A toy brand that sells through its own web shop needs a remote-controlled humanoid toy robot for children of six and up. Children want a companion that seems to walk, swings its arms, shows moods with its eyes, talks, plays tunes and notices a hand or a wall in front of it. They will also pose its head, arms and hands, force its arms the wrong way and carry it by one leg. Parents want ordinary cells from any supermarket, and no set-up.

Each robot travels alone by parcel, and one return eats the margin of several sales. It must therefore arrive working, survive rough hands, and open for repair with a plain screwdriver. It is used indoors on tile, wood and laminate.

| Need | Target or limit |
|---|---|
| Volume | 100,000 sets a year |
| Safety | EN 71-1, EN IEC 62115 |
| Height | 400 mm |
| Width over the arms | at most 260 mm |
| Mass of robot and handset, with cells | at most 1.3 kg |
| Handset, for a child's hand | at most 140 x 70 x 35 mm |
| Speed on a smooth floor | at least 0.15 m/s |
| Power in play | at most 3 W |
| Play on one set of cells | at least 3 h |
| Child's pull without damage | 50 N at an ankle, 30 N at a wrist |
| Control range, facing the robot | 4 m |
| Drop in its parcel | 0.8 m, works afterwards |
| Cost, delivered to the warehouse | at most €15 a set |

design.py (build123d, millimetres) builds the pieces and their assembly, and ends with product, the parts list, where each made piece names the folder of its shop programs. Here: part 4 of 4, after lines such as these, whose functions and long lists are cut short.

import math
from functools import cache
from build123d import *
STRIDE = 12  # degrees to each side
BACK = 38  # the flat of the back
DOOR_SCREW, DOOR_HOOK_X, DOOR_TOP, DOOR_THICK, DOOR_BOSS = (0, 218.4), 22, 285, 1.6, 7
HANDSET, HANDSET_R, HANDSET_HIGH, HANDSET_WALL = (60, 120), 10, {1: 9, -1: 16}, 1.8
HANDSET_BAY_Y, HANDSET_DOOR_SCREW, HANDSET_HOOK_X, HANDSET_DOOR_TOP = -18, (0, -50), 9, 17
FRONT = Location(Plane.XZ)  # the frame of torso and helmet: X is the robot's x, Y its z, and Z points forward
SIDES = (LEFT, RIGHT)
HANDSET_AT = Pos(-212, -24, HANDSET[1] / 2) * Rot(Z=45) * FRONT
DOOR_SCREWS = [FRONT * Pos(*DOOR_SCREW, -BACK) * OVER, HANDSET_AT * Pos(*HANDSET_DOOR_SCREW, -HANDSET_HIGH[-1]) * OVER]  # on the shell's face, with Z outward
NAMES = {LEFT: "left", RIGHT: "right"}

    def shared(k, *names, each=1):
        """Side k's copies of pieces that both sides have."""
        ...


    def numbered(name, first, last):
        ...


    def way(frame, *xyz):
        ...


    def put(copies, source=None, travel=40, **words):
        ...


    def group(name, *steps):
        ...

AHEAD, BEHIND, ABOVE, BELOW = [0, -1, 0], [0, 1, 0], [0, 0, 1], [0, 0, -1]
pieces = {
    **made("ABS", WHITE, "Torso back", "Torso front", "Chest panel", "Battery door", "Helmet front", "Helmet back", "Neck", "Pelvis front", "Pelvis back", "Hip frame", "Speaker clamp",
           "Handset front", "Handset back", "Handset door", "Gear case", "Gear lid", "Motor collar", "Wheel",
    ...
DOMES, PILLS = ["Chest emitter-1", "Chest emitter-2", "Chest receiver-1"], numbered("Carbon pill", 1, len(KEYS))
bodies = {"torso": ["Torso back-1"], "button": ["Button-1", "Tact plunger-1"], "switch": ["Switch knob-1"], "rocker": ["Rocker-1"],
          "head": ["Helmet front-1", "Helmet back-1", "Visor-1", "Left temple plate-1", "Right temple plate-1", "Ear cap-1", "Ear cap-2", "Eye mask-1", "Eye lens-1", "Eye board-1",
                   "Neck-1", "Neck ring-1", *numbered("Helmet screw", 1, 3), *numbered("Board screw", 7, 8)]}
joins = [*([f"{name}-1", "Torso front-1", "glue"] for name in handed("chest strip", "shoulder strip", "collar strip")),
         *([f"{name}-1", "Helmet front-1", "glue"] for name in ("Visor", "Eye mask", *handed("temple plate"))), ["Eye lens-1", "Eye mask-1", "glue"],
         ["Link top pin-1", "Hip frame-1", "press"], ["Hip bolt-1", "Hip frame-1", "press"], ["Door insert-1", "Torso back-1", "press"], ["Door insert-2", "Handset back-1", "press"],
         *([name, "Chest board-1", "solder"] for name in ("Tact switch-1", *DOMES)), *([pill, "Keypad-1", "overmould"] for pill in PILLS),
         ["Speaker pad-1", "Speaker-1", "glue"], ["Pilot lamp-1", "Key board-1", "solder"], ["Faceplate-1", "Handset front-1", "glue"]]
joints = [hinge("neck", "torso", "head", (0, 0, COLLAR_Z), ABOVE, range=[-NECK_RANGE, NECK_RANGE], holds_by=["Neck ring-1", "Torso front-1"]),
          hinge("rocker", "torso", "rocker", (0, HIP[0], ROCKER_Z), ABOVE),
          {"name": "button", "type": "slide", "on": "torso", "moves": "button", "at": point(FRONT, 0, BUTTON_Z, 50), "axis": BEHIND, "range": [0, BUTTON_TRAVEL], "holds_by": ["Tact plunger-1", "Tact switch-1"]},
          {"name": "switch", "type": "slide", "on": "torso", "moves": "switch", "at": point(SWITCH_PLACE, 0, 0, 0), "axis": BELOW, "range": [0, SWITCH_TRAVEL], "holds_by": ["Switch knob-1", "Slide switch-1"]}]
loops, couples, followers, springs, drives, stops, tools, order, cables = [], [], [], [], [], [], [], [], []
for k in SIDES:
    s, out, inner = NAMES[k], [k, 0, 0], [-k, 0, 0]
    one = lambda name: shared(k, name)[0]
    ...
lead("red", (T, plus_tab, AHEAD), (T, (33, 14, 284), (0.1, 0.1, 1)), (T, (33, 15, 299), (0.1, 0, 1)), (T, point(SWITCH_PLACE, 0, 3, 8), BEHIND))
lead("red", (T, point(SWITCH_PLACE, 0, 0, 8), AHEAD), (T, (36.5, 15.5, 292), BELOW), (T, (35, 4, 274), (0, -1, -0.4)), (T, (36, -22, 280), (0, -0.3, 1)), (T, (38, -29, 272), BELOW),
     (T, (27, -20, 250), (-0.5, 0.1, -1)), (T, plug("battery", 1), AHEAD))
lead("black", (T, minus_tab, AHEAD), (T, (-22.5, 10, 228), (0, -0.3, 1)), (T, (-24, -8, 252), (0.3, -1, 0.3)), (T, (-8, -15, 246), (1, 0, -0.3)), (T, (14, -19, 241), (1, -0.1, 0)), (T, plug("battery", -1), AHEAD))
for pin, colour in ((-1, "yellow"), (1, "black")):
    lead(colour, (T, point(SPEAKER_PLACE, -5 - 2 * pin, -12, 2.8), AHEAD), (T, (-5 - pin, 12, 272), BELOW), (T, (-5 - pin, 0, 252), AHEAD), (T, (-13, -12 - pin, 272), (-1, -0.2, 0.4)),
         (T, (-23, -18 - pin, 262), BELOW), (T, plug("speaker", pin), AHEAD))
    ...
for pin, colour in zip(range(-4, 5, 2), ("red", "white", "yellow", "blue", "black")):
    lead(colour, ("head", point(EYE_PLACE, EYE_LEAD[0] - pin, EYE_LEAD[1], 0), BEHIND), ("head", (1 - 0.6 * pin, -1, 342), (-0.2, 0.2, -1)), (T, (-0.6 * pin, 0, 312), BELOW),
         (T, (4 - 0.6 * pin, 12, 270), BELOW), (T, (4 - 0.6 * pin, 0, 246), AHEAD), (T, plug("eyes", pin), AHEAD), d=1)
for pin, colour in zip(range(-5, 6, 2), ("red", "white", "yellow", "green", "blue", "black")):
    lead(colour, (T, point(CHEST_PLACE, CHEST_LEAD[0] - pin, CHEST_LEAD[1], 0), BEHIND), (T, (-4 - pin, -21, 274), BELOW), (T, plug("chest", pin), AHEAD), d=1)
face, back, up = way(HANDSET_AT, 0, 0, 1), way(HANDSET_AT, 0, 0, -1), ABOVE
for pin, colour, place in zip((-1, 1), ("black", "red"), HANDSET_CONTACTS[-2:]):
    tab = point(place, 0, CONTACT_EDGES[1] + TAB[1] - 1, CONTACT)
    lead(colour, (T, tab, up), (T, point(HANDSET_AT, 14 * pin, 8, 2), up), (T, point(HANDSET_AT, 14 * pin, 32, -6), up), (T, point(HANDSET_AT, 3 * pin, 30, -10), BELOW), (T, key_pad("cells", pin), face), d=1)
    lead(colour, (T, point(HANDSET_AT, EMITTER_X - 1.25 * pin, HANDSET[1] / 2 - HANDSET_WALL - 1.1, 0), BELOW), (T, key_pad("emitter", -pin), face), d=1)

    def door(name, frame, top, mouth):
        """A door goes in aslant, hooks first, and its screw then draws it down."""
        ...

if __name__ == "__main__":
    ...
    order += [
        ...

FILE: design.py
        group("handset door", put("Handset door-1"), put("Door screw-2", back, 15), put("Door clip-2", way(DOOR_SCREWS[1], -1, 0, 0), 8)),
        group("keys", put(PILLS), put("Keypad-1", face, 8)),
        group("key board", put("Key board-1"), put("Pilot lamp-1", face, 8)),
        # The handset's cell lead is soldered to the contacts in the open back, and plugged in as the case is shut.
        group("handset back", put("Handset back-1"), put("Door insert-2", back, 10), put(["Bridge contact-5", "Terminal contact-3", "Terminal contact-4"], back, 25)),
        group("handset", put("Handset front-1"), put("Faceplate-1", face, 8), put("@keys", back, 20), put("@key board", back, 20), put("Infrared LED-1", back, 10), put("@handset back", back, 25),
              put(numbered("Handset screw", 1, 4), back, 30), put(numbered("Cell", 6, 7), back, 20), door("handset door", HANDSET_AT, HANDSET_DOOR_TOP, -HANDSET_HIGH[-1])),
        put("Torso back-1"), put("Door insert-1", BEHIND, 10), put([*numbered("Bridge contact", 1, 4), "Terminal contact-1", "Terminal contact-2"], BEHIND, 25),
        put("Speaker-1", AHEAD, 60), put("Speaker pad-1", AHEAD, 55), put("Speaker clamp-1", AHEAD, 55),
        put(numbered("Clamp screw", 1, 2), AHEAD, 60), put(["Slide switch-1", "Switch knob-1"], AHEAD, 70), put(numbered("Switch screw", 1, 2), AHEAD, 65),
        # The back is the nest for chassis, arms and head. All leads are plugged into the main board before the front goes on.
        put("@chassis", AHEAD, 70), *(step for k in SIDES for step in (put(f"@{NAMES[k]} arm", AHEAD, 70), put(shared(k, "Crank pin"), [-k, 0, 0], 10))),
        put("@head", AHEAD, 70), put("@front", AHEAD, 80), put(numbered("Torso screw", 1, 6), BEHIND, 75),
        put(numbered("Cell", 1, 5), BEHIND, 20), door("door", FRONT, DOOR_TOP, -BACK), put("@handset", ABOVE, 10)]

    product = {
        "name": "Radiocom Mars 10 toy humanoid with infrared handset", "yearly": 100000,
        "pieces": pieces, "bodies": bodies, "joins": joins, "joints": joints, "stops": stops, "loops": loops, "couples": couples, "followers": followers, "springs": springs,
        "drives": drives, "tools": tools, "cables": cables, "order": order,
        "rolls": {"along": AHEAD, "wheels": [[f"{NAMES[k]} {joint}", *shared(k, piece)] for k in SIDES for joint, piece in (("wheel", "Tyre"), ("roller", "Roller"))]},
        "beside": ["Handset front-1", "Handset back-1"],
        "show": [{"light": True, "seconds": 0.5}, {"move": {"left hip": -STRIDE, "roll": 40, "neck": 20}, "seconds": 1}, {"move": {"left hip": STRIDE, "roll": 120, "neck": -20}, "seconds": 1.2},
                 {"move": {"left hip": -STRIDE, "roll": 200, "neck": 0}, "seconds": 1.2},
                 {"move": {"left hip": 0, "roll": 240, "right shoulder clutch": -45, "right elbow": 45, "left elbow": 30, "right wrist": 70, "left wrist": -70, "right thumb": 18, "left thumb": 18}, "seconds": 1.3},
                 {"move": {"right shoulder clutch": 0, "right elbow": 0, "left elbow": 0, "right wrist": 0, "left wrist": 0, "right thumb": 0, "left thumb": 0}, "seconds": 1}],
        "spec": {"size": [None, None, 400], "grams": 1065, "volts": 7.5, "watts": 3,
                 "loads": [{"joint": "left hip", "newton_metres": 6.8}, {"joint": "left elbow", "newton_metres": 1.8}]},  # a child's 50 N at the ankle, and 30 N at the wrist
    }
